**Kick-off: thermoblock for deepwell plates**

Labs that own our benchtop mixer want to heat, cool and shake samples in 96 × 1000 µL deepwell plates. We need an exchangeable thermoblock for them: 1,500 a year, at €90 or less to make.

**The plate** (bought, polypropylene, 70 g): ANSI/SLAS footprint 127.76 × 85.48 mm, 44 mm high. Its round-bottomed wells stand at 9 mm pitch, 7.8 mm outside and 6.6 mm inside, with their bottoms 1.05 mm above its foot. A gate pip of varying length hangs under the middle of its deck.

**The mixer** (fixed):
- Flat plate, 109 × 73 mm, 18 mm above the deck, -10 to 100 °C; 1,600 rpm on a 3 mm orbit.
- Behind it, two ledges 84 mm apart, about 40 mm from the middle, with 45° undersides, between cheeks for a 12 mm wide part.
- In front, a flat catch bar 3.5 mm below the plate. Its edge has two forks 80 mm apart, 45 mm from the middle, with a 20° lead-in and a 0.4 mm catch.
- Six spring contacts 47 mm behind the middle, 3 mm above plate level: two read a Pt1000, four carry 3.3 V, ground, clock and data. The mixer must learn which block is on it, and its calibration.

**Targets**
- Within 165 × 135 mm in plan; 700 g without the plate.
- Heats the full height of a 1 mL fill. A plate at 80 °C must not bind in a block at 100 °C.
- Stays put with 1.5 times the shaking load.
- On and off without tools: 50 N to press on, 30 N from one thumb to release.
- Grips at 60 °C or less with the block at 100 °C.
- At least 25 mm of the plate's side free for fingers or a gripper.
- Spills stay off the hot plate and the contacts. Cleaned with mild soap and 70% ethanol.
- Something for a later accessory lid to locate on.

We are a small laboratory-instrument maker. A mould may have one side slide at most, and one person assembles with hand tools and a small press.

# The design

**Getting heat to the top of a full well**

I start with the liquid. One millilitre in a 6.6 mm bore stands 1000 / 34.2 + 1.1 ≈ 30 mm high, the 1.1 mm being for the round bottom. A flat hot plate under the wells would heat only their tips, so metal has to rise between them.

The simplest shape is a solid block with 96 deep holes. At 9 mm pitch, 8.5 mm holes leave webs of 0.5 mm, 35 mm tall, which are easily torn in drilling. So I cut the webs away. A 3 mm slit through every row and column of wells leaves 13 × 9 = 117 free pins with hollow flanks. Below the holes' lead-in, their edges are about 1 mm thick. The slits also give spills a way out.

The pockets are 35.5 mm deep. With the well's 0.6 mm wall, the liquid's surface lies about 31 mm above the pocket's floor, so the pins overtop it by more than 4 mm. Each well stands on its own rounded pocket floor. The plate's skirt then hangs 0.45 mm above the frame and can't hold the wells off the metal. The middle pin is 2 mm shorter than the others, for the gate pip.

The gap round a well is a compromise. Polypropylene grows about five times as much as aluminium. At the corner wells, 58.7 mm from the middle, a plate at 80 °C grows 58.7 × 60 × 0.00012 = 0.42 mm, and a block at 100 °C 0.11 mm. The difference is 0.31 mm, so I allow 0.35 mm a side and accept slower heating through that air.

The block comes to about 188 cm³. In copper that is 1.7 kg, far over the limit; in aluminium 6061-T6 it is 0.51 kg. Die casting would save most of the milling, but 1° of draft over 34 mm opens the gap by 0.6 mm at the mouth, to nearly three times what I want. So the block is milled from bar. Pockets are drilled and ball-ended, and a saw cuts the 20 slits straight through, which is much cheaper than milling round 117 pins. The slits end 6.2 mm above the flange, so the saw runs out freely over it. The block is then deburred.

**Holding on to a shaking plate**

The orbit gives 167.6² × 0.0015 = 42 m/s². Block, plate and a full load of liquid weigh about 0.77 kg, so the shaking load is a little over 30 N, in every horizontal direction in turn.

Over-centre clamps on the short ends would add some 15 mm each to a 148 mm frame, and 178 mm is too long. Snap hooks moulded into the frame would be cheap, but would put plastic under constant load beside metal at 100 °C, where it creeps. So the whole latch sits on the aluminium.

At the rear, two hooks, 12 mm wide with tapered noses, slide under the mixer's ledges. At the front I could use a sliding bolt worked by a lever. It locks positively, but needs a bolt, guides and a link, all made specially. Two bought side-thrust pins do the job without them. Each has a sprung head that tilts, passes the fork's edge and snaps under it. Their 30 N each keeps pulling the hooks forward, and the 45° ledges turn that pull into a downward force on the sole. At the worst moment a ledge pushes its hook with about 50 N rearward and 50 N down. At its root, 3.8 × 12 mm, that makes about 10 MPa, which is nothing for this alloy.

The price is that this is a spring latch. I estimate that about 60 N upward at the front edge pulls it open.

**Letting go with one thumb**

The lever isn't linked to the latch. It turns on a 3 mm axle in the block, and two rounded heels under its arms press on the catch bar and prise the front up. At rest they clear the bar by 0.3 mm. The thumb works about 21 mm from the axle and the heels about 4.3 mm, so 30 N gives some 145 N at the heels, before friction. At 23°, about 9 mm of thumb travel, the block has risen 1.4 mm and the heads are out. At 35° it has risen 2.4 mm, and the arms land on small bars across their slots in the frame. If someone presses 30 N with the block off the mixer, each bar takes about 27 N; at mid-span, 27 × 3.5 / 4 over 1.4 × 1.5² / 6 makes 45 MPa.

A cross-drilled hole for the axle would be 70 mm deep and would run into a side-thrust pin's bore. Instead the axle lies in a groove milled in the underside. It is laid into the groove's long end and slid home. A screw then stands at each end, and its large washer closes the groove. A torsion spring on the axle lifts the lever back.

The lever is moulded in PBT-GF30, which bears the hot axle. One slide cores the axle holes.

**A frame that stays cool and sheds spills**

The frame touches the block only at four bosses, 5.8 × 7 mm each, and through a sponge gasket. Round the pin field it leaves 0.2 mm of air. The rim is hollow and open from below, with 1.8 mm walls. ABS softens near 100 °C; PBT-GF30 doesn't. Powder printing needs no tool, but its rough surface holds spills, and 1,500 a year carries a mould. One slide forms the lever's slots and their bars.

The footprint's tolerance allows a plate of 128.26 × 85.98 mm, which at 80 °C grows by 60 × 0.00012 = 0.72%, to 129.18 × 86.60 mm. A nest with 0.4 mm a side round the nominal footprint would pinch it by 0.3 mm an end. So the nest measures 129.7 × 87.1 mm at its floor. That leaves the largest hot plate a little over 0.2 mm a side, enough for a frame that sits off-centre by all its air round the pins. The nest's walls lean out 1° as a lead-in. The rim stands 12 mm above that floor. The skirt reaches 12 mm below the sole, so the block can stand on a bench with its latch heads 2.3 mm clear.

Liquid leaves the slits 3 mm above the nest's floor, stops on the gasket and runs out through a rear notch level with that floor. The bosses land on the block's lugs and set the gasket's gap: 2 mm of closed-cell silicone sponge squeezed to 1.4 mm. Four nubs on the rim's ends are for the lid.

The memory board hangs from the frame in a bay behind the block, 2.4 mm clear of the cold metal, with its underside, where the pads are still to come, 3 mm above the sole. A bought Pt1000 probe is glued into a bore in the block's floor.

**Putting it together**

1. Press the side-thrust pins into the block, glue in the sensor and lay on the gasket.
2. Lower the block into the upturned frame and drive four thread-forming screws.
3. Solder the sensor's leads to the loose board, varnish the joints and screw the board down.
4. Feed the lever's arms through the slots, lay in the spring and slide the axle through its coil.
5. Fit the two washers and keeper screws.

**Against the brief**

- Plan size: met, 148 × about 121 mm with the paddle in mid-swing.
- Mass: met, about 600 g.
- Heating the full fill height: met, by over 4 mm, and by 2.6 mm at the shorter middle pin. Heating speed is to be tested.
- Plate at 80 °C: not shown. At its foot the largest plate has a little over 0.2 mm a side, but an off-centre frame can take 0.2 mm of that, and the nest's moulding tolerance isn't counted. Among the pins, with the wells' own growth, the margin is only about 0.02 mm, less than the tolerances on wells and pockets, and a hotter plate will rub at its corners. Before release, nest and pockets must be widened by these tolerances, and the fit tested.
- Shaking: to be tested, with the loose plate in place; straight to the rear, 60 N of spring against 32 N is 1.9 times, before friction.
- Pressing on and releasing: to be tested; I estimate 40 N and 26 N.
- Grips at 60 °C: to be tested.
- Free plate side: met, 32 mm.
- Spills: to be tested.
- Cleaning: to be tested. Aluminium, PBT and silicone suit soap and ethanol, but the cups under the wells are blind, so the block must dry upside down.
- Mixer contacts and identity: missed, and to be tested on a mixer; the board and sensor have their places, but the model has no pads or memory chip. Before release the board needs six pads over the mixer's contacts, and a chip that holds the block's identity and calibration. The contacts' spacing and order, and the protocol on the clock and data lines, have to be taken from the mixer's drawings first; then the pads, tracks and chip can be laid out.
- Lid: met, with the four nubs.
- One slide a mould, hand tools and a small press: met.
- Cost: not costed. Sawn slits, bought latch pins and single-slide moulds serve it, but parts, tools and labour have yet to be priced at 1,500 a year against the €90.

Two weak spots remain. The outer pins are thin, and I estimate that a sideways knock of about 17 N at a corner pin's tip can start to bend it. The pin field must grow outward to thicken them; inside the plate's skirt there is 2.7 mm for that at front and rear, and more at the ends. And nothing clamps the plate: it is held by its fit among the pins, and after heating and chilling it may shrink on and need a hard pull. That pull has to be measured; if it can open the latch, the pockets need still more room.

design.py (build123d, millimetres) builds the pieces and their assembly, and ends with product, the parts list, where each made piece names the folder of its shop programs. Its other words: bodies: what moves as one, the first standing still; joins: how the copies of a body hold; joints: a tree, each at 0 in the pose drawn; after: joints that move first; loose: taken away before the rest moves; flexible: thin and springy; stops: copies that meet at the end of a range; springs: their two ends; cables: drawn only; order: each copy with the way it comes from, and how far; show: about six seconds of the product at work; prop: only held or worked on; part_of: the larger machine; yearly: how many are made in a year; spec: the ratings, loads, sizes and flows of such a product; turn: leaves its place by turning.

FILE: design.py
"""Exchangeable thermoblock for a 96 x 1000 uL deepwell plate."""
from math import asin, atan, cos, degrees, hypot, radians, sin, tan

from build123d import *


# Heights over the bench
SOLE_Z, FLANGE_Z = 12, 18.8  # the face that lies on the mixer's plate, and the gasket's seat
NEST_Z, NOTCH_Z, SHOULDER_Z, RIM_Z, PIN_Z = 22, 24, 27.5, 34, 59

# The mixer's side of the latch. Behind its plate, and 1.5 lower, a ledge with a 45 degree underside takes each hook between two cheeks.
# In front lies a flat catch bar: the side-thrust pins snap under two forks in its edge, and their springs draw the hooks tight and the
# sole down. The lever isn't linked to the pins: its heels press on the same bar, and prise them out of the forks
CATCH_BAR_Z = 8.5

# Pin block: wells 96 at pitch 9 (ANSI/SLAS 4)
PITCH, COLUMNS, ROWS = 9, 12, 8
FIELD_L, FIELD_W, FIELD_R, BLOCK_H = 109, 73, 1, PIN_Z - SOLE_Z
POCKET_D, POCKET_DEPTH, LEAD_IN = 8.5, 35.5, 0.4  # play round the wells lets a hot plate outgrow the block
POCKET_R = 4  # the wells stand on the pockets' rounded floors, with the plate's skirt clear of the nest's
SLIT_W, SLIT_DEPTH = 3, 34
GATE_RELIEF = 2  # the middle pin is shorter, to clear the plate's gate
FLANGE_W, FLANGE_T, GASKET_T, GASKET_SQUEEZE = 3, FLANGE_Z - SOLE_Z, 2, 0.6
LUG_Y, BAY_X, APRON_Y, SCREW_HOLE = 52, 31, -46, 3.4  # corner lugs, a bay behind for the board, an apron in front for the axle
HOOK_X, HOOK_Y, HOOK_W, HOOK_T, HOOK_DROP = 42, 38.5, 12, 7, 5
HOOK_LIP, HOOK_NOSE, HOOK_TAPER, HOOK_R = 3.2, 1.5, 2, 1  # the tapered nose centres the block between the mixer's cheeks
CHEEK_GAP, CHEEK_Y, CHEEK_DEPTH, CHEEK_R = 17, -33, 4.8, 3.2  # the pocket for the lever's eyes and spring
GROOVE_W, GROOVE_DEPTH, GROOVE_END = 3.2, 3.05, 32.2  # the axle is laid into its long end and slid home
KEEPER_X, KEEPER_Y, KEEPER_THREAD = 13.4, -41.3, 2.5  # a screw stands at each end of the axle, and its washer shuts the groove
PLUNGER_X, PLUNGER_Y = 40, -45  # reamed 10 H8 for the side-thrust pins
SENSOR_D, SENSOR_L, SENSOR_BORE, SENSOR_DEPTH, SENSOR_END = 2, 15, 2.1, 21, 0.5  # glue fills the bore behind the probe
FIELD_SIZE = (FIELD_L, FIELD_W, FIELD_R)
FLANGE_SIZE = (FIELD_L + 2 * FLANGE_W, FIELD_W + 2 * FLANGE_W, FIELD_R + FLANGE_W)
FLANGE_X, FLANGE_Y, FLANGE_R = FLANGE_SIZE[0] / 2, FLANGE_SIZE[1] / 2, FLANGE_SIZE[2]
SENSOR_Z, PROBE_Y = SOLE_Z + FLANGE_T / 2, FLANGE_Y - SENSOR_DEPTH + SENSOR_END
# Right halves of two outlines, from the rear to the front
FLANGE_HALF = [(BAY_X, FLANGE_Y), (BAY_X, LUG_Y), (FLANGE_X, LUG_Y), (FLANGE_X, -LUG_Y), (BAY_X + LUG_Y + APRON_Y, -LUG_Y), (BAY_X, APRON_Y)]
HOOK_HALF = [(HOOK_W / 2, HOOK_Y + HOOK_T), (HOOK_W / 2, HOOK_Y + HOOK_T / 2), (HOOK_W / 2 - HOOK_TAPER, HOOK_Y)]

# Housing
WALL, DRAFT, PLAY = 1.8, 1, 0.2
TAPER, THROUGH = 0.12, 30  # draft a side in the pilot holes; length of cuts that run out into the open
SKIRT_L, SKIRT_W, SKIRT_R, SKIRT_LEAN = 148.2, 114, 11, 5.5
RIM_L, RIM_W, RIM_R, RIM_LEAN = 144.2, 107, 9, 4  # the rim's faces, carried down to the bench
NEST_L, NEST_W, NEST_R, BRIM_R = 129.6, 87, 1.5, 0.5  # SBS nest, for a footprint of 127.76 x 85.48, 0.5 oversize and at 80 C
NOTCH_W, NOTCH_LEAN, NOTCH_R, BLEND_R, EDGE_R = 27, 18, 2, 4, 1.3
RECESS_W, RECESS_Z, RECESS_R = 35, 2.8, 4
REAR_RECESS_Z = 20.5  # the rear notch goes down to the nest's floor, and drains it over this recess and the skirt
SLOT_W, SLOT_Z, ARM_PITCH = 3.5, 3.4, 12.5
STOP_Y, STOP_Z, STOP_H = -52.7, 6.7, 1.5  # the bar across each slot, on which the lever's arm lands
NUB_R, NUB_X, NUB_Y, NUB_Z = 1.2, 69.6, 24, 31  # nubs for the lid, a separate accessory
SIGN_R, SIGN_X, SIGN_Y, SIGN_DEPTH = 2.8, 25.5, -47.7, 0.2  # moulded warning triangles
BOSS_X, BOSS_Y, BOSS_W, BOSS_L, PILOT_D = 53, 47.4, 5.8, 7, 2.55  # the bosses land on the lugs and set the gasket's squeeze
LEDGE_Z = FLANGE_Z + GASKET_T - GASKET_SQUEEZE
WINDOW = (FIELD_L + 2 * PLAY, FIELD_W + 2 * PLAY, FIELD_R)

# Lever; its own sizes count forward and up from the axle
AXLE_Y, AXLE_D, AXLE_L = -39.7, 3, 24
AXLE_Z = SOLE_Z + AXLE_D / 2
WASHER_HOLE, WASHER_D, WASHER_T = 2.7, 8, 0.8  # DIN 9021
PADDLE_L, PADDLE_W, PADDLE_T, PADDLE_BOW, PADDLE_R, PADDLE_OUT, PADDLE_UP = 34, 7, 4.2, 2.5, 3, 13.5, 8.5
ARM_T, ARM_NECK, ARM_KNEE, ARM_THROAT, EYE_R, EYE_BORE, LEVER_SWING = 3, 2, 9.5, 1, 3, 3.2, 35
PADDLE_CORE = (28, 3)  # cored from below
HEEL_OUT, HEEL_R, HEEL_ARC, HEEL_GAP = 4, 7, (-15, 42), 0.3  # a rocker that lifts the block 2.4; the pins snap out after 1.4
HEEL_UP = CATCH_BAR_Z + HEEL_GAP + HEEL_R - AXLE_Z

# Return spring: one leg lies on the roof of the block's pocket, the other's tang under an arm
WIRE_D, COIL_R, COIL_PITCH, COIL_TURNS, COIL_X, PRELOAD = 0.7, 2.2, 0.85, 9, -3.8, 55
FIXED_LEG, MOVING_LEG, TANG_L, TANG_R = 6, 8, 2.5, 1.5
FIXED_UP, TANG_UP = SOLE_Z + CHEEK_DEPTH - AXLE_Z - WIRE_D / 2, ARM_THROAT - WIRE_D / 2
FIXED_RISE, MOVING_RISE = (degrees(asin(up / hypot(leg, COIL_R)) - atan(COIL_R / leg))
                           for leg, up in ((FIXED_LEG, FIXED_UP), (MOVING_LEG + TANG_R, TANG_UP)))
COIL_ANGLE = 360 * COIL_TURNS - FIXED_RISE - MOVING_RISE

# Side-thrust pin; its sleeve comes oversize, and is pressed in until its mouth stands at SLEEVE_Z
SLEEVE_D, SLEEVE_OVER, SLEEVE_L, SLEEVE_Z = 10, 0.05, 11, CATCH_BAR_Z + 0.5
HEAD_D, HEAD_L, NECK_D, BALL_D, BALL_UP, HEAD_TILT = 5, 6.7, 3, 6, 2, 8

# Memory board: it hangs from the housing, beside the cold block and under nothing that drips
BOARD_L, BOARD_W, BOARD_T, BOARD_R, BOARD_Z, BOARD_HOLE, BOARD_SCREW_X = 56, 11, 1.6, 1, 15, 3.2, 24
LEAD_X, LEAD_Y, LEAD_HOLE = 3, -2.5, 0.9
LOOP_X, LOOP_Y, LOOP_Z = 9, 42, 12.6  # the lowest point of each lead's drip loop

# Deepwell plate: SBS plate (ANSI/SLAS 1 to 4)
PLATE_L, PLATE_W, PLATE_H, PLATE_R, PLATE_FLANGE = 127.76, 85.48, 44, 2, 6.1
BODY_L, BODY_W, PLATE_WALL, PLATE_KEY = 122.5, 80.5, 1, 5
WELL_D, WELL_BORE, WELL_Z = 7.8, 6.6, 1.05
PLATE_Z = PIN_Z - POCKET_DEPTH - WELL_Z
LEAN, SKEW, FOOT_X, FOOT_Y = 34.5, 2, -135.25, 17.5

STANDING = (Align.CENTER, Align.CENTER, Align.MIN)
HANGING = (Align.CENTER, Align.CENTER, Align.MAX)
SIDE = Plane((0, 0, 0), x_dir=(0, -1, 0), z_dir=(-1, 0, 0))  # x forward, y up
WELLS = GridLocations(PITCH, PITCH, COLUMNS, ROWS)
BOSSES = GridLocations(2 * BOSS_X, 2 * BOSS_Y, 2, 2)


def pair(x, y=0, z=0):
    """Two places, mirrored about the middle."""
    return [(-x, y, z), (x, y, z)]


def mirrored(half):
    """The corners of a symmetric outline, from those of its right half."""
    return half + [(-x, y) for x, y in reversed(half)]


def drafted(length, width, radius, z0, z1, lean, inset=0):
    """A rounded box with these sizes at z0, whose sides lean in toward z1."""
    with BuildPart() as box:
        with BuildSketch(Plane.XY.offset(z0)):
            RectangleRounded(length - 2 * inset, width - 2 * inset, radius - inset)
        extrude(amount=z1 - z0, taper=lean)
    return box.part


def trough(width, z, lean, radius, y0, y1, grow=0):
    """A cut from y0 to y1 that is open at the top, with leaning sides and round bottom corners."""
    half, high = width / 2 + grow, RIM_Z + 2 - z
    flare = high * tan(radians(lean))
    with BuildPart() as cut:
        with BuildSketch(Plane.XZ.offset(-y1)) as outline:
            Polygon((-half, z - grow), (half, z - grow), (half + flare, z + high), (-half - flare, z + high), align=None)
            fillet(outline.vertices().group_by(Axis.Y)[0], radius + grow)
        extrude(amount=y1 - y0)
    return cut.part


def round_bottomed(d, height, corner, mouth=0):
    """A well or pocket that stands on its rounded bottom."""
    r = d / 2
    with BuildPart() as well:
        with BuildSketch(Plane.XZ):
            with BuildLine():
                RadiusArc((r - corner, 0), (r, corner), -corner)
                Polyline((r, corner), *([(r, height - mouth)] if mouth else []), (r + mouth, height), (0, height), (0, 0))
                if corner < r:
                    Line((0, 0), (r - corner, 0))
            make_face()
        revolve(axis=Axis.Z)
    return well.part


def make_pin_block():
    with BuildPart() as pocket:
        add(round_bottomed(POCKET_D, POCKET_DEPTH, POCKET_R, LEAD_IN))
        Box(PITCH - 0.1, PITCH - 0.1, POCKET_DEPTH, align=STANDING, mode=Mode.INTERSECT)  # neighbouring lead-ins meet in the slits
    with BuildPart() as block:
        with BuildSketch() as flange:
            Polygon(*mirrored(FLANGE_HALF), align=None)
            fillet(flange.vertices(), FLANGE_R)
            with BOSSES:
                Circle(SCREW_HOLE / 2, mode=Mode.SUBTRACT)
            with Locations(pair(PLUNGER_X, PLUNGER_Y)):
                Circle(SLEEVE_D / 2, mode=Mode.SUBTRACT)
            with Locations(pair(KEEPER_X, KEEPER_Y)):
                Circle(KEEPER_THREAD / 2, mode=Mode.SUBTRACT)
            with Locations((0, -FLANGE_Y)):
                RectangleRounded(CHEEK_GAP, THROUGH, CHEEK_R, align=(Align.CENTER, Align.MAX), mode=Mode.SUBTRACT)
        extrude(amount=FLANGE_T)
        with BuildSketch():
            RectangleRounded(*FIELD_SIZE)
        extrude(amount=BLOCK_H)
        # Rear hooks
        with BuildSketch() as hooks:
            with Locations(pair(HOOK_X)):
                Polygon(*mirrored(HOOK_HALF), align=None)
            fillet(hooks.vertices(), HOOK_R)
        extrude(amount=-HOOK_DROP)
        with BuildSketch(Plane.YZ):
            with Locations((HOOK_Y, HOOK_NOSE - HOOK_DROP)):
                Polygon((0, 0), (HOOK_LIP, HOOK_LIP), (0, HOOK_LIP), align=None)
        extrude(amount=FLANGE_X, both=True, mode=Mode.SUBTRACT)
        # The lever's pocket and the axle's groove
        with BuildSketch():
            with Locations((0, CHEEK_Y)):
                RectangleRounded(CHEEK_GAP, THROUGH, CHEEK_R, align=(Align.CENTER, Align.MAX))
        extrude(amount=CHEEK_DEPTH, mode=Mode.SUBTRACT)
        with BuildSketch():
            with Locations(((GROOVE_END - KEEPER_X) / 2, AXLE_Y)):
                SlotCenterToCenter(GROOVE_END + KEEPER_X, GROOVE_W)
            with Locations(pair(KEEPER_X, (AXLE_Y + KEEPER_Y) / 2)):
                SlotCenterToCenter(AXLE_Y - KEEPER_Y, GROOVE_W, rotation=90)
        extrude(amount=GROOVE_DEPTH, mode=Mode.SUBTRACT)
        with Locations(Plane.XZ.offset(-FLANGE_Y)), Locations((0, SENSOR_Z - SOLE_Z)):
            Cylinder(SENSOR_BORE / 2, SENSOR_DEPTH, align=STANDING, mode=Mode.SUBTRACT)
        # Slits and pockets, which leave the pins
        with BuildSketch(Plane.XY.offset(BLOCK_H)):
            with GridLocations(PITCH, 0, COLUMNS, 1):
                Rectangle(SLIT_W, FIELD_W)
            with GridLocations(0, PITCH, 1, ROWS):
                Rectangle(FIELD_L, SLIT_W)
        extrude(amount=-SLIT_DEPTH, mode=Mode.SUBTRACT)
        with Locations((0, 0, BLOCK_H)):
            Box(PITCH, PITCH, GATE_RELIEF, align=HANGING, mode=Mode.SUBTRACT)
        with WELLS, Locations((0, 0, BLOCK_H - POCKET_DEPTH)):
            add(pocket, mode=Mode.SUBTRACT)
    return block.part


def tier(body, cuts, inset):
    """Skirt or rim with its cuts, through which its rounded top edge flows."""
    with BuildPart() as step:
        add(body)
        add(cuts, mode=Mode.SUBTRACT)
        top = step.edges().group_by(Axis.Z)[-1].filter_by(Axis.Y)
        fillet(top.filter_by_position(Axis.X, -RECESS_W, RECESS_W), BLEND_R - inset)
        if not inset:
            fillet(step.edges().group_by(Axis.Z)[-1].filter_by(Axis.Y).sort_by(Axis.X)[0], EDGE_R)
    return step.part


def housing_form(inset=0):
    """Skirt and rim, less the nest, the notches and the recesses; with an inset, the room inside them."""
    inner = FIELD_W / 2  # the rim's face closes each recess
    recesses = [trough(RECESS_W, RECESS_Z, DRAFT, RECESS_R, -SKIRT_W, -inner, inset),
                trough(RECESS_W, REAR_RECESS_Z, DRAFT, NOTCH_R, inner, SKIRT_W, inset)]
    notches = [trough(NOTCH_W, NOTCH_Z, NOTCH_LEAN, NOTCH_R, -SKIRT_W, -inner, inset),
               trough(NOTCH_W, NEST_Z, NOTCH_LEAN, NOTCH_R, inner, SKIRT_W, inset)]
    with BuildPart() as form:
        add(tier(drafted(SKIRT_L, SKIRT_W, SKIRT_R, 0, SHOULDER_Z - inset, SKIRT_LEAN, inset), recesses, inset))
        add(tier(drafted(RIM_L, RIM_W, RIM_R, 0, RIM_Z - inset, RIM_LEAN, inset), notches, inset))
        add(drafted(NEST_L, NEST_W, NEST_R, LEDGE_Z, RIM_Z + 1, -DRAFT, -inset), mode=Mode.SUBTRACT)
    return form.part


def ledge_window():
    with BuildPart() as window:
        with BuildSketch(Plane.XY.offset(LEDGE_Z)):
            RectangleRounded(*WINDOW)
        extrude(amount=NEST_Z - LEDGE_Z)
    return window.part


def lever_slots():
    with BuildPart() as slots:
        with Locations(pair(ARM_PITCH / 2, -NEST_W / 2 - 2 * WALL, SLOT_Z)):
            Box(SLOT_W, THROUGH, AXLE_Z + PADDLE_UP - SLOT_Z, align=(Align.CENTER, Align.MAX, Align.MIN))
        with Locations((0, STOP_Y, STOP_Z)):
            Box(RECESS_W, THROUGH, STOP_H, align=(Align.CENTER, Align.MIN, Align.MAX), mode=Mode.SUBTRACT)
    return slots.part


def make_housing():
    feet = [(BOSSES, FLANGE_Z), (Locations(pair(BOARD_SCREW_X, BOSS_Y)), BOARD_Z + BOARD_T)]
    with BuildPart() as room:
        add(housing_form(WALL))
        for places, z in feet:
            with BuildSketch(Plane.XY.offset(z)):
                with places:
                    RectangleRounded(BOSS_W, BOSS_L, 1)
            extrude(amount=RIM_Z - z, taper=-DRAFT / 2, mode=Mode.SUBTRACT)
    with BuildPart() as housing:
        add(housing_form())
        brim = housing.edges().group_by(Axis.Z)[-1].filter_by(Axis.Y)
        fillet(brim.filter_by_position(Axis.X, -NEST_L / 2 - 0.5, NEST_L / 2 + 0.5).sort_by(SortBy.LENGTH)[-2:], BRIM_R)
        with Locations((0, 0, LEDGE_Z)):  # the nest's floor
            Box(NEST_L + WALL, NEST_W + WALL, NEST_Z - LEDGE_Z, align=STANDING)
        with Locations((0, 0, NUB_Z)), GridLocations(2 * NUB_X, 2 * NUB_Y, 2, 2):
            Cone(NUB_R, NUB_R - 0.4, NUB_Z - SHOULDER_Z + 1, align=HANGING)
        with BuildSketch(Plane.XY.offset(RIM_Z)):
            with Locations(pair(SIGN_X, SIGN_Y)):
                RegularPolygon(SIGN_R, 3, rotation=90)
        extrude(amount=-SIGN_DEPTH, mode=Mode.SUBTRACT)
        add(room, mode=Mode.SUBTRACT)
        add([ledge_window(), lever_slots()], mode=Mode.SUBTRACT)
        for places, z in feet:
            with places, Locations((0, 0, z)):
                Cone(PILOT_D / 2, PILOT_D / 2 - TAPER, RIM_Z - WALL - z, align=STANDING, mode=Mode.SUBTRACT)
    return housing.part


def arm_profile():
    """Eye, heel, the throat for the spring's tang, the edge that lands on the slot's bar, and the flat that rests against the slot's top."""
    swing, end = radians(LEVER_SWING), PADDLE_OUT + PADDLE_W
    drop = (AXLE_Z - STOP_Z) / cos(swing)
    back, front = (Vector(HEEL_OUT, HEEL_UP) + Vector(0, -HEEL_R).rotate(Axis.Z, angle) for angle in HEEL_ARC)
    eye = Vector(0, -EYE_R).rotate(Axis.Z, -30)
    with BuildSketch() as profile:
        with BuildLine():
            ThreePointArc((0, EYE_R), (-EYE_R, 0), eye)
            Line(eye, back)
            RadiusArc(back, front, -HEEL_R)
            Polyline(front, (front.X + 0.2, ARM_THROAT), ((ARM_THROAT + drop) / tan(swing), ARM_THROAT), (end, end * tan(swing) - drop),
                     (end, PADDLE_UP), (ARM_KNEE, PADDLE_UP), (ARM_NECK, EYE_R), (0, EYE_R))
        make_face()
    return profile.sketch


def make_lever():
    half, front = PADDLE_L / 2, -PADDLE_OUT - PADDLE_W
    with BuildPart() as paddle:
        with BuildSketch(Plane.XY.offset(PADDLE_UP)) as plan:
            with BuildLine():
                Polyline((-half, front), (-half, -PADDLE_OUT), (half, -PADDLE_OUT), (half, front))
                ThreePointArc((half, front), (0, front - PADDLE_BOW), (-half, front))
            make_face()
            fillet(plan.vertices(), PADDLE_R)
        extrude(amount=PADDLE_T / 2, both=True)
        fillet(paddle.edges().group_by(Axis.Z)[0] + paddle.edges().group_by(Axis.Z)[-1], PADDLE_T / 2 - 0.1)
        with BuildSketch(Plane.XY.offset(PADDLE_UP)):
            with Locations((0, -PADDLE_OUT - PADDLE_R - PADDLE_CORE[1] / 2 - 0.2)):
                SlotOverall(*PADDLE_CORE)
        extrude(amount=-PADDLE_T / 2, mode=Mode.SUBTRACT)
    with BuildPart() as lever:
        with BuildSketch(Plane.XY.offset(PADDLE_UP)):
            with Locations(pair(ARM_PITCH / 2)):
                Rectangle(ARM_T, 4 * PADDLE_OUT)
        extrude(amount=-PADDLE_UP - HEEL_R, taper=0.6)
        with BuildSketch(SIDE):
            add(arm_profile())
        extrude(amount=half, both=True, mode=Mode.INTERSECT)
        Cylinder(EYE_BORE / 2, PADDLE_L, rotation=(0, 90, 0), mode=Mode.SUBTRACT)
        add(paddle)
    return lever.part


def make_return_spring():
    with BuildPart() as spring:
        with BuildLine() as path:
            coil = Helix(COIL_PITCH, COIL_PITCH * COIL_ANGLE / 360, COIL_R)
            fixed = Spline((COIL_R, -FIXED_LEG), coil @ 0, tangents=[(0, 1), coil % 0])
            way, side = Vector(0, 1).rotate(Axis.Z, COIL_ANGLE), Vector(0, 0, 1)
            moving = Spline(coil @ 1, coil @ 1 + way * MOVING_LEG, tangents=[coil % 1, way])
            knee = TangentArc(moving @ 1, moving @ 1 + (way + side) * TANG_R, tangent=way)
            Line(knee @ 1, knee @ 1 + side * TANG_L)
        with BuildSketch(fixed ^ 0):
            Circle(WIRE_D / 2)
        sweep(path=path.wire())
    return spring.part


def make_gasket():
    with BuildPart() as gasket:
        with BuildSketch():
            RectangleRounded(*FLANGE_SIZE)
            RectangleRounded(*FIELD_SIZE, mode=Mode.SUBTRACT)
        extrude(amount=GASKET_T)
    return gasket.part


def make_memory_board():
    with BuildPart() as board:
        with BuildSketch():
            RectangleRounded(BOARD_L, BOARD_W, BOARD_R)
            with Locations(pair(BOARD_SCREW_X)):
                Circle(BOARD_HOLE / 2, mode=Mode.SUBTRACT)
        extrude(amount=BOARD_T)
    return board.part


def make_thrust_pin_sleeve():
    """Bought with its head; the spring inside stays undrawn."""
    with BuildPart() as sleeve:
        Cylinder((SLEEVE_D + SLEEVE_OVER) / 2, SLEEVE_L, align=STANDING)
        chamfer(sleeve.edges().sort_by(Axis.Z)[-1], 0.5)
        with Locations((0, 0, BALL_UP)):
            Sphere(BALL_D / 2 + 0.05, mode=Mode.SUBTRACT)
    return sleeve.part


def make_thrust_pin_head():
    with BuildPart() as head:
        with Locations((0, 0, BALL_UP)):
            Sphere(BALL_D / 2)
        Cylinder(NECK_D / 2, HEAD_L - HEAD_D / 2, align=HANGING)
        with Locations((0, 0, HEAD_D / 2 - HEAD_L)):
            Sphere(HEAD_D / 2)
    return head.part


def make_rod(d, length, edge):
    with BuildPart() as rod:
        Cylinder(d / 2, length, align=STANDING)
        chamfer(rod.edges().filter_by(GeomType.CIRCLE), edge)
    return rod.part


def make_keeper_washer():
    with BuildPart() as washer:
        Cylinder(WASHER_D / 2, WASHER_T, align=HANGING)
        Hole(WASHER_HOLE / 2)
    return washer.part


def make_screw(d, length, head_d, head_h, point):
    with BuildPart() as screw:
        Cylinder(head_d / 2, head_h, align=STANDING)
        fillet(screw.edges().sort_by(Axis.Z)[-1], head_h / 2)
        Cylinder(d / 2, length - point, align=HANGING)
        with Locations((0, 0, -length)):
            Cone((d - point) / 2, d / 2, point, align=STANDING)
        with BuildSketch(Plane.XY.offset(head_h)):
            Rectangle(d, d / 4)
            Rectangle(d / 4, d)
        extrude(amount=-head_h / 2, mode=Mode.SUBTRACT)
    return screw.part


def make_deepwell_plate():
    with BuildPart() as plate:
        with BuildSketch():
            RectangleRounded(PLATE_L, PLATE_W, PLATE_R)
        extrude(amount=PLATE_FLANGE)
        with BuildSketch() as body:
            Rectangle(BODY_L, BODY_W)
            chamfer(body.vertices().group_by(Axis.X)[-1].sort_by(Axis.Y)[0], PLATE_KEY)
            fillet(body.vertices(), PLATE_R)
        extrude(amount=PLATE_H)
        with BuildSketch():
            add(body.sketch)
            offset(amount=-PLATE_WALL)
        extrude(amount=PLATE_H - PLATE_WALL, mode=Mode.SUBTRACT)
        with BuildSketch():
            RectangleRounded(PLATE_L - 2 * PLATE_WALL, PLATE_W - 2 * PLATE_WALL, PLATE_R - PLATE_WALL)
        extrude(amount=PLATE_FLANGE - PLATE_WALL, mode=Mode.SUBTRACT)
        floor = WELL_Z + (WELL_D - WELL_BORE) / 2
        with WELLS, Locations((0, 0, WELL_Z)):
            add(round_bottomed(WELL_D, PLATE_H - WELL_Z, WELL_D / 2))
        with WELLS, Locations((0, 0, floor)):
            add(round_bottomed(WELL_BORE, PLATE_H - floor, WELL_BORE / 2), mode=Mode.SUBTRACT)
    return plate.part


AXLE = (0, AXLE_Y, AXLE_Z)
SPRING_AT = Pos(COIL_X, AXLE_Y, AXLE_Z) * Rot(180 + FIXED_RISE, 0, 0) * Rot(0, 90, 0)
LEANING = Pos(FOOT_X, FOOT_Y) * Rot(0, 0, SKEW) * Rot(0, -LEAN, 0) * Pos(PLATE_L / 2, 0)

if __name__ == "__main__":
    sleeve, head, washer = make_thrust_pin_sleeve(), make_thrust_pin_head(), make_keeper_washer()
    housing_screw, board_screw = make_screw(2.9, 16, 5.5, 2.4, 2.3), make_screw(2.9, 9.5, 5.5, 2.4, 2.3)
    keeper_screw = make_screw(KEEPER_THREAD, 8, 5, 2.1, 0.3)
    assembly = Compound(children=[
        Location() * make_housing(),  # Housing-1
        Pos(0, 0, SOLE_Z) * make_pin_block(),  # Pin block-1
        Pos(0, 0, FLANGE_Z) * make_gasket(),  # Gasket-1
        Pos(AXLE) * make_lever(),  # Lever-1
        SPRING_AT * make_return_spring(),  # Return spring-1
        Pos(-AXLE_L / 2, AXLE_Y, AXLE_Z) * Rot(0, 90, 0) * make_rod(AXLE_D, AXLE_L, 0.3),  # Axle-1
        *[Pos(at) * sleeve for at in pair(PLUNGER_X, PLUNGER_Y, SLEEVE_Z)],  # Thrust pin sleeve
        *[Pos(at) * head for at in pair(PLUNGER_X, PLUNGER_Y, SLEEVE_Z)],  # Thrust pin head
        Pos(0, PROBE_Y, SENSOR_Z) * Rot(-90, 0, 0) * make_rod(SENSOR_D, SENSOR_L, 0.2),  # Sensor-1
        Pos(0, BOSS_Y, BOARD_Z) * make_memory_board(),  # Memory board-1
        *[Pos(at) * Rot(180, 0, 0) * board_screw for at in pair(BOARD_SCREW_X, BOSS_Y, BOARD_Z)],  # Board screw
        *[Pos(at) * washer for at in pair(KEEPER_X, KEEPER_Y, SOLE_Z)],  # Keeper washer
        *[Pos(at) * Rot(180, 0, 0) * keeper_screw for at in pair(KEEPER_X, KEEPER_Y, SOLE_Z - WASHER_T)],  # Keeper screw
        *[at * Pos(0, 0, SOLE_Z) * Rot(180, 0, 0) * housing_screw for at in BOSSES.local_locations],  # Housing screw
        LEANING * make_deepwell_plate(),  # Deepwell plate-1
    ])

tip, skew = radians(LEAN / 2), radians(SKEW / 2)
swing = Vector(-sin(tip) * sin(skew), sin(tip) * cos(skew), -cos(tip) * sin(skew))
PLATE_TURN, PLATE_AXIS = 2 * degrees(asin(swing.length)), swing.normalized()
shift = Vector(0, 0, PLATE_Z) - LEANING.position
PLATE_SEATED = shift.dot(PLATE_AXIS) / PLATE_AXIS.Z
chord = shift - Vector(0, 0, PLATE_SEATED)
PLATE_PIVOT = LEANING.position + chord / 2 + PLATE_AXIS.cross(chord) / (2 * tan(radians(PLATE_TURN / 2)))
PLATE_CLEAR = PLATE_SEATED + PLATE_H
PLATE_TOP = (LEANING * Pos(0, 0, PLATE_H)).position
PLATE_GRIP = (LEANING * Pos(0, 0, 25)).position  # midway between the fingers on its long sides
HEADS = pair(PLUNGER_X, PLUNGER_Y, SLEEVE_Z - HEAD_L + HEAD_D / 2)
LIPS = pair(HOOK_X, HOOK_Y + HOOK_LIP / 2, SOLE_Z - HOOK_DROP + HOOK_NOSE + HOOK_LIP / 2)
THUMB = (0, AXLE_Y - PADDLE_OUT - PADDLE_W + 1, AXLE_Z + PADDLE_UP + PADDLE_T / 2)

product = {
    "name": "Thermoblock for a 96 x 1000 uL deepwell plate",
    "yearly": 1500,
    "part_of": "benchtop thermomixer",
    "pieces": {
        "Housing": {"folder": "housing", "material": "PBT-GF30", "finish": "#d5d8da plastic"},
        "Pin block": {"folder": "pin_block", "material": "aluminium 6061-T6", "finish": "aluminium"},
        "Gasket": {"folder": "gasket", "material": "foam", "finish": "dark grey rubber"},  # closed-cell silicone sponge
        "Lever": {"folder": "lever", "material": "PBT-GF30", "finish": "#1565b8 plastic"},
        "Return spring": {"folder": "return_spring", "material": "stainless spring steel 301", "finish": "stainless steel", "flexible": True},
        "Memory board": {"folder": "memory_board", "material": "FR4"},
        "Axle": {"bought": f"ISO2338 {AXLE_D}x{AXLE_L}", "finish": "stainless steel"},
        "Thrust pin sleeve": {"bought": "side-thrust pin 10 x 11, head 5, 30 N", "material": "aluminium", "finish": "aluminium", "grams": 2},
        "Thrust pin head": {"bought": "side-thrust pin 10 x 11, head 5, 30 N", "material": "stainless steel", "finish": "stainless steel", "grams": 1.5},
        "Sensor": {"bought": "Pt1000 temperature probe 2 x 15, class A, two leads", "material": "stainless steel", "finish": "stainless steel", "grams": 0.3},
        "Board screw": {"bought": "TAPPING 2.9x9.5", "finish": "stainless steel"},
        "Keeper washer": {"bought": "large washer DIN 9021 M2.5, 8 x 0.8", "material": "stainless steel", "finish": "stainless steel", "grams": 0.3},
        "Keeper screw": {"bought": f"ISO7045 M{KEEPER_THREAD}x8", "finish": "stainless steel"},  # bought with a thread-locking patch
        "Housing screw": {"bought": "TAPPING 2.9x16", "finish": "stainless steel"},
        "Deepwell plate": {"bought": "deepwell plate 96 x 1000 uL, SBS", "material": "PP", "finish": "clear", "grams": 70, "prop": True},
    },
    "bodies": {"frame": ["Housing-1"], "lever": ["Lever-1"], "left head": ["Thrust pin head-1"], "right head": ["Thrust pin head-2"],
               "plate": ["Deepwell plate-1"]},
    "joins": [["Sensor-1", "Pin block-1", "glue"], ["Thrust pin sleeve-1", "Pin block-1", "press"], ["Thrust pin sleeve-2", "Pin block-1", "press"]],
    "joints": [
        {"name": "release", "type": "hinge", "on": "frame", "moves": "lever", "at": AXLE, "axis": [1, 0, 0], "range": [0, LEVER_SWING]},
        # A head can tilt any way, against the spring in its sleeve; this is the way that the mixer's fork pushes it
        *[{"name": f"{side} catch", "type": "hinge", "on": "frame", "moves": f"{side} head", "at": at, "axis": [-1, 0, 0], "range": [0, HEAD_TILT]}
          for side, at in zip(("left", "right"), pair(PLUNGER_X, PLUNGER_Y, SLEEVE_Z + BALL_UP))],
        {"name": "plate", "type": "turn-slide", "on": "frame", "moves": "plate", "at": PLATE_PIVOT, "axis": [0, 0, 1], "about": PLATE_AXIS,
         "range": {"slide": [0, PLATE_CLEAR], "turn": [0, PLATE_TURN]}, "after": {"plate.slide": PLATE_CLEAR}, "loose": True},
    ],
    "stops": [{"joint": "release", "at": at, "between": ["Lever-1", "Housing-1"]} for at in (0, LEVER_SWING)],
    "springs": [{"copy": "Return spring-1", "from": ["frame", [COIL_X, AXLE_Y + FIXED_LEG, AXLE_Z + FIXED_UP]],
                 "to": ["lever", [ARM_PITCH / 2, AXLE_Y - MOVING_LEG - TANG_R, AXLE_Z + TANG_UP]]}],
    "order": [  # built upside down, with each piece fixed before the next comes
        {"put": ["Housing-1"]},
        {"group": "block", "steps": [{"put": ["Pin block-1"]},
                                     {"put": ["Thrust pin sleeve-1", "Thrust pin head-1"], "from": [0, 0, -1], "travel": 15},
                                     {"put": ["Thrust pin sleeve-2", "Thrust pin head-2"], "from": [0, 0, -1], "travel": 15},
                                     {"put": ["Sensor-1"], "from": [0, 1, 0], "travel": 40},
                                     {"put": ["Gasket-1"], "from": [0, 0, 1], "travel": 45}]},
        {"put": ["@block"], "from": [0, 0, -1], "travel": 62},
        {"put": [f"Housing screw-{n}" for n in (1, 2, 3, 4)], "from": [0, 0, -1], "travel": 30},
        {"put": ["Memory board-1"], "from": [0, 0, -1], "travel": 20},  # soldered to the slack leads while it is loose, and the joints varnished
        {"put": ["Board screw-1", "Board screw-2"], "from": [0, 0, -1], "travel": 26},
        {"put": ["Lever-1"], "from": [0, -1, 0], "travel": 25},  # its eyes come to lie in the block's pocket
        {"put": ["Return spring-1"], "from": [0, 0, -1], "travel": 20},  # a fingertip on the coil winds it while the axle slides in
        {"put": ["Axle-1"], "path": [[GROOVE_END - AXLE_L / 2, 0, 0], [0, 0, -16]]},
        {"put": ["Keeper washer-1", "Keeper washer-2"], "from": [0, 0, -1], "travel": 15},
        {"put": ["Keeper screw-1", "Keeper screw-2"], "from": [0, 0, -1], "travel": 22},
        {"put": ["Deepwell plate-1"], "from": [0, 0, 1], "travel": 65},
    ],
    "cables": [{"d": 0.6, "finish": "white PTFE", "through": [
        ["frame", [side * 0.4, PROBE_Y + SENSOR_L, SENSOR_Z], [0, 1, 0]], ["frame", [side * 0.4, FLANGE_Y, SENSOR_Z], [0, 1, 0]],
        ["frame", [side * LOOP_X / 2, FLANGE_Y + 1.2, SENSOR_Z - 1], [side, 0, -0.4]], ["frame", [side * LOOP_X, LOOP_Y, LOOP_Z], [0, 1, 0]],
        ["frame", [side * LEAD_X, BOSS_Y + LEAD_Y, BOARD_Z], [0, 0, 1]]]} for side in (-1, 1)],
    "show": [{"move": {"left catch": HEAD_TILT, "right catch": HEAD_TILT}, "seconds": 0.3},
             {"move": {"left catch": 0, "right catch": 0}, "seconds": 0.2},
             {"move": {"plate.slide": PLATE_H}, "seconds": 0.7},
             {"move": {"plate.slide": PLATE_CLEAR, "plate.turn": PLATE_TURN}, "seconds": 1.5},
             {"move": {"plate.slide": PLATE_SEATED}, "seconds": 1.6},
             {"move": {"release": LEVER_SWING}, "seconds": 1.1},
             {"move": {"release": 0}, "seconds": 0.7}],
    "spec": {
        "mates": [["Housing-1", "SBS nest"], ["Pin block-1", "pitch 9"], ["Deepwell plate-1", "SBS plate"], ["Deepwell plate-1", "wells 96"]],
        "wetted": ["Deepwell plate-1"], "meets": ["water", "ethanol"], "range_c": [-10, 100], "volts": 3.3,
        "hot": {"Pin block-1": 100},
        "loads": [{"joint": "release", "newtons": 30},
                  {"on": "Pin block-1", "newtons": 30, "way": [1, 0, 0]},  # shaking at 1600 rpm on a 3 mm orbit
                  # Each fork's thrust and pull, and the ledge on each hook, with the shaking load on top of the springs'
                  *[{"on": f"Thrust pin sleeve-{n}", "newtons": 60, "way": [0, -50, -33], "at": at} for n, at in enumerate(HEADS, 1)],
                  *[{"on": "Pin block-1", "newtons": 71, "way": [0, 1, -1], "at": at} for at in LIPS]],
        "acts": [  # the forces of latching and release hold for a mixer whose forks have a 20 degree lead-in and catch 0.4 deep
            {"act": "latch the block onto the mixer", "mate": "thermomixer plate", "from": 0, "to": 4, "grip": "Housing-1", "at": [BOSS_X, -BOSS_Y, RIM_Z],
             "by": ["bought latch: two side-thrust pins that snap under the mixer's forks"],
             "curve": [[0, 0], [0.3, 18], [2.2, 40], [2.6, 7], [3.8, -22], [4, 20]], "source": "worked"},
            {"act": "plate in nest", "joint": "plate.slide", "from": PLATE_CLEAR, "to": PLATE_SEATED, "grip": "Deepwell plate-1", "at": PLATE_TOP,
             "hold": "Housing-1", "by": [["Deepwell plate-1", "Pin block-1"]],
             "curve": [[PLATE_CLEAR, -0.7], [PLATE_SEATED + 0.2, -0.7], [PLATE_SEATED, 1]], "source": "worked"},
            {"act": "lift the plate out", "joint": "plate.slide", "from": PLATE_SEATED, "to": PLATE_CLEAR, "grip": "Deepwell plate-1", "at": PLATE_GRIP,
             "hold": "Housing-1", "by": [["Deepwell plate-1", "Pin block-1"]],
             "curve": [[PLATE_SEATED, 0.8], [PLATE_SEATED + POCKET_DEPTH, 0.7], [PLATE_CLEAR, 0.7]], "source": "worked"},
            {"act": "press the release lever", "joint": "release", "from": 0, "to": LEVER_SWING, "grip": "Lever-1", "at": THUMB, "hold": "Housing-1",
             "by": ["Return spring-1", "bought latch: the side-thrust pins leaving the mixer's forks"],
             "curve": [[0, 0.8], [6, 0.9], [9, 26], [18, 17], [24, 6], [28, 1.2], [LEVER_SWING, 1.3]], "source": "worked"},
            {"act": "lift the block off", "mate": "thermomixer plate", "from": 0, "to": 30, "grip": "Housing-1", "at": [SKIRT_L / 2 - 2, 0, NEST_Z],
             "by": ["weight"], "curve": [[0, 3], [10, 6], [30, 6]], "source": "worked"},
        ],
    },
}
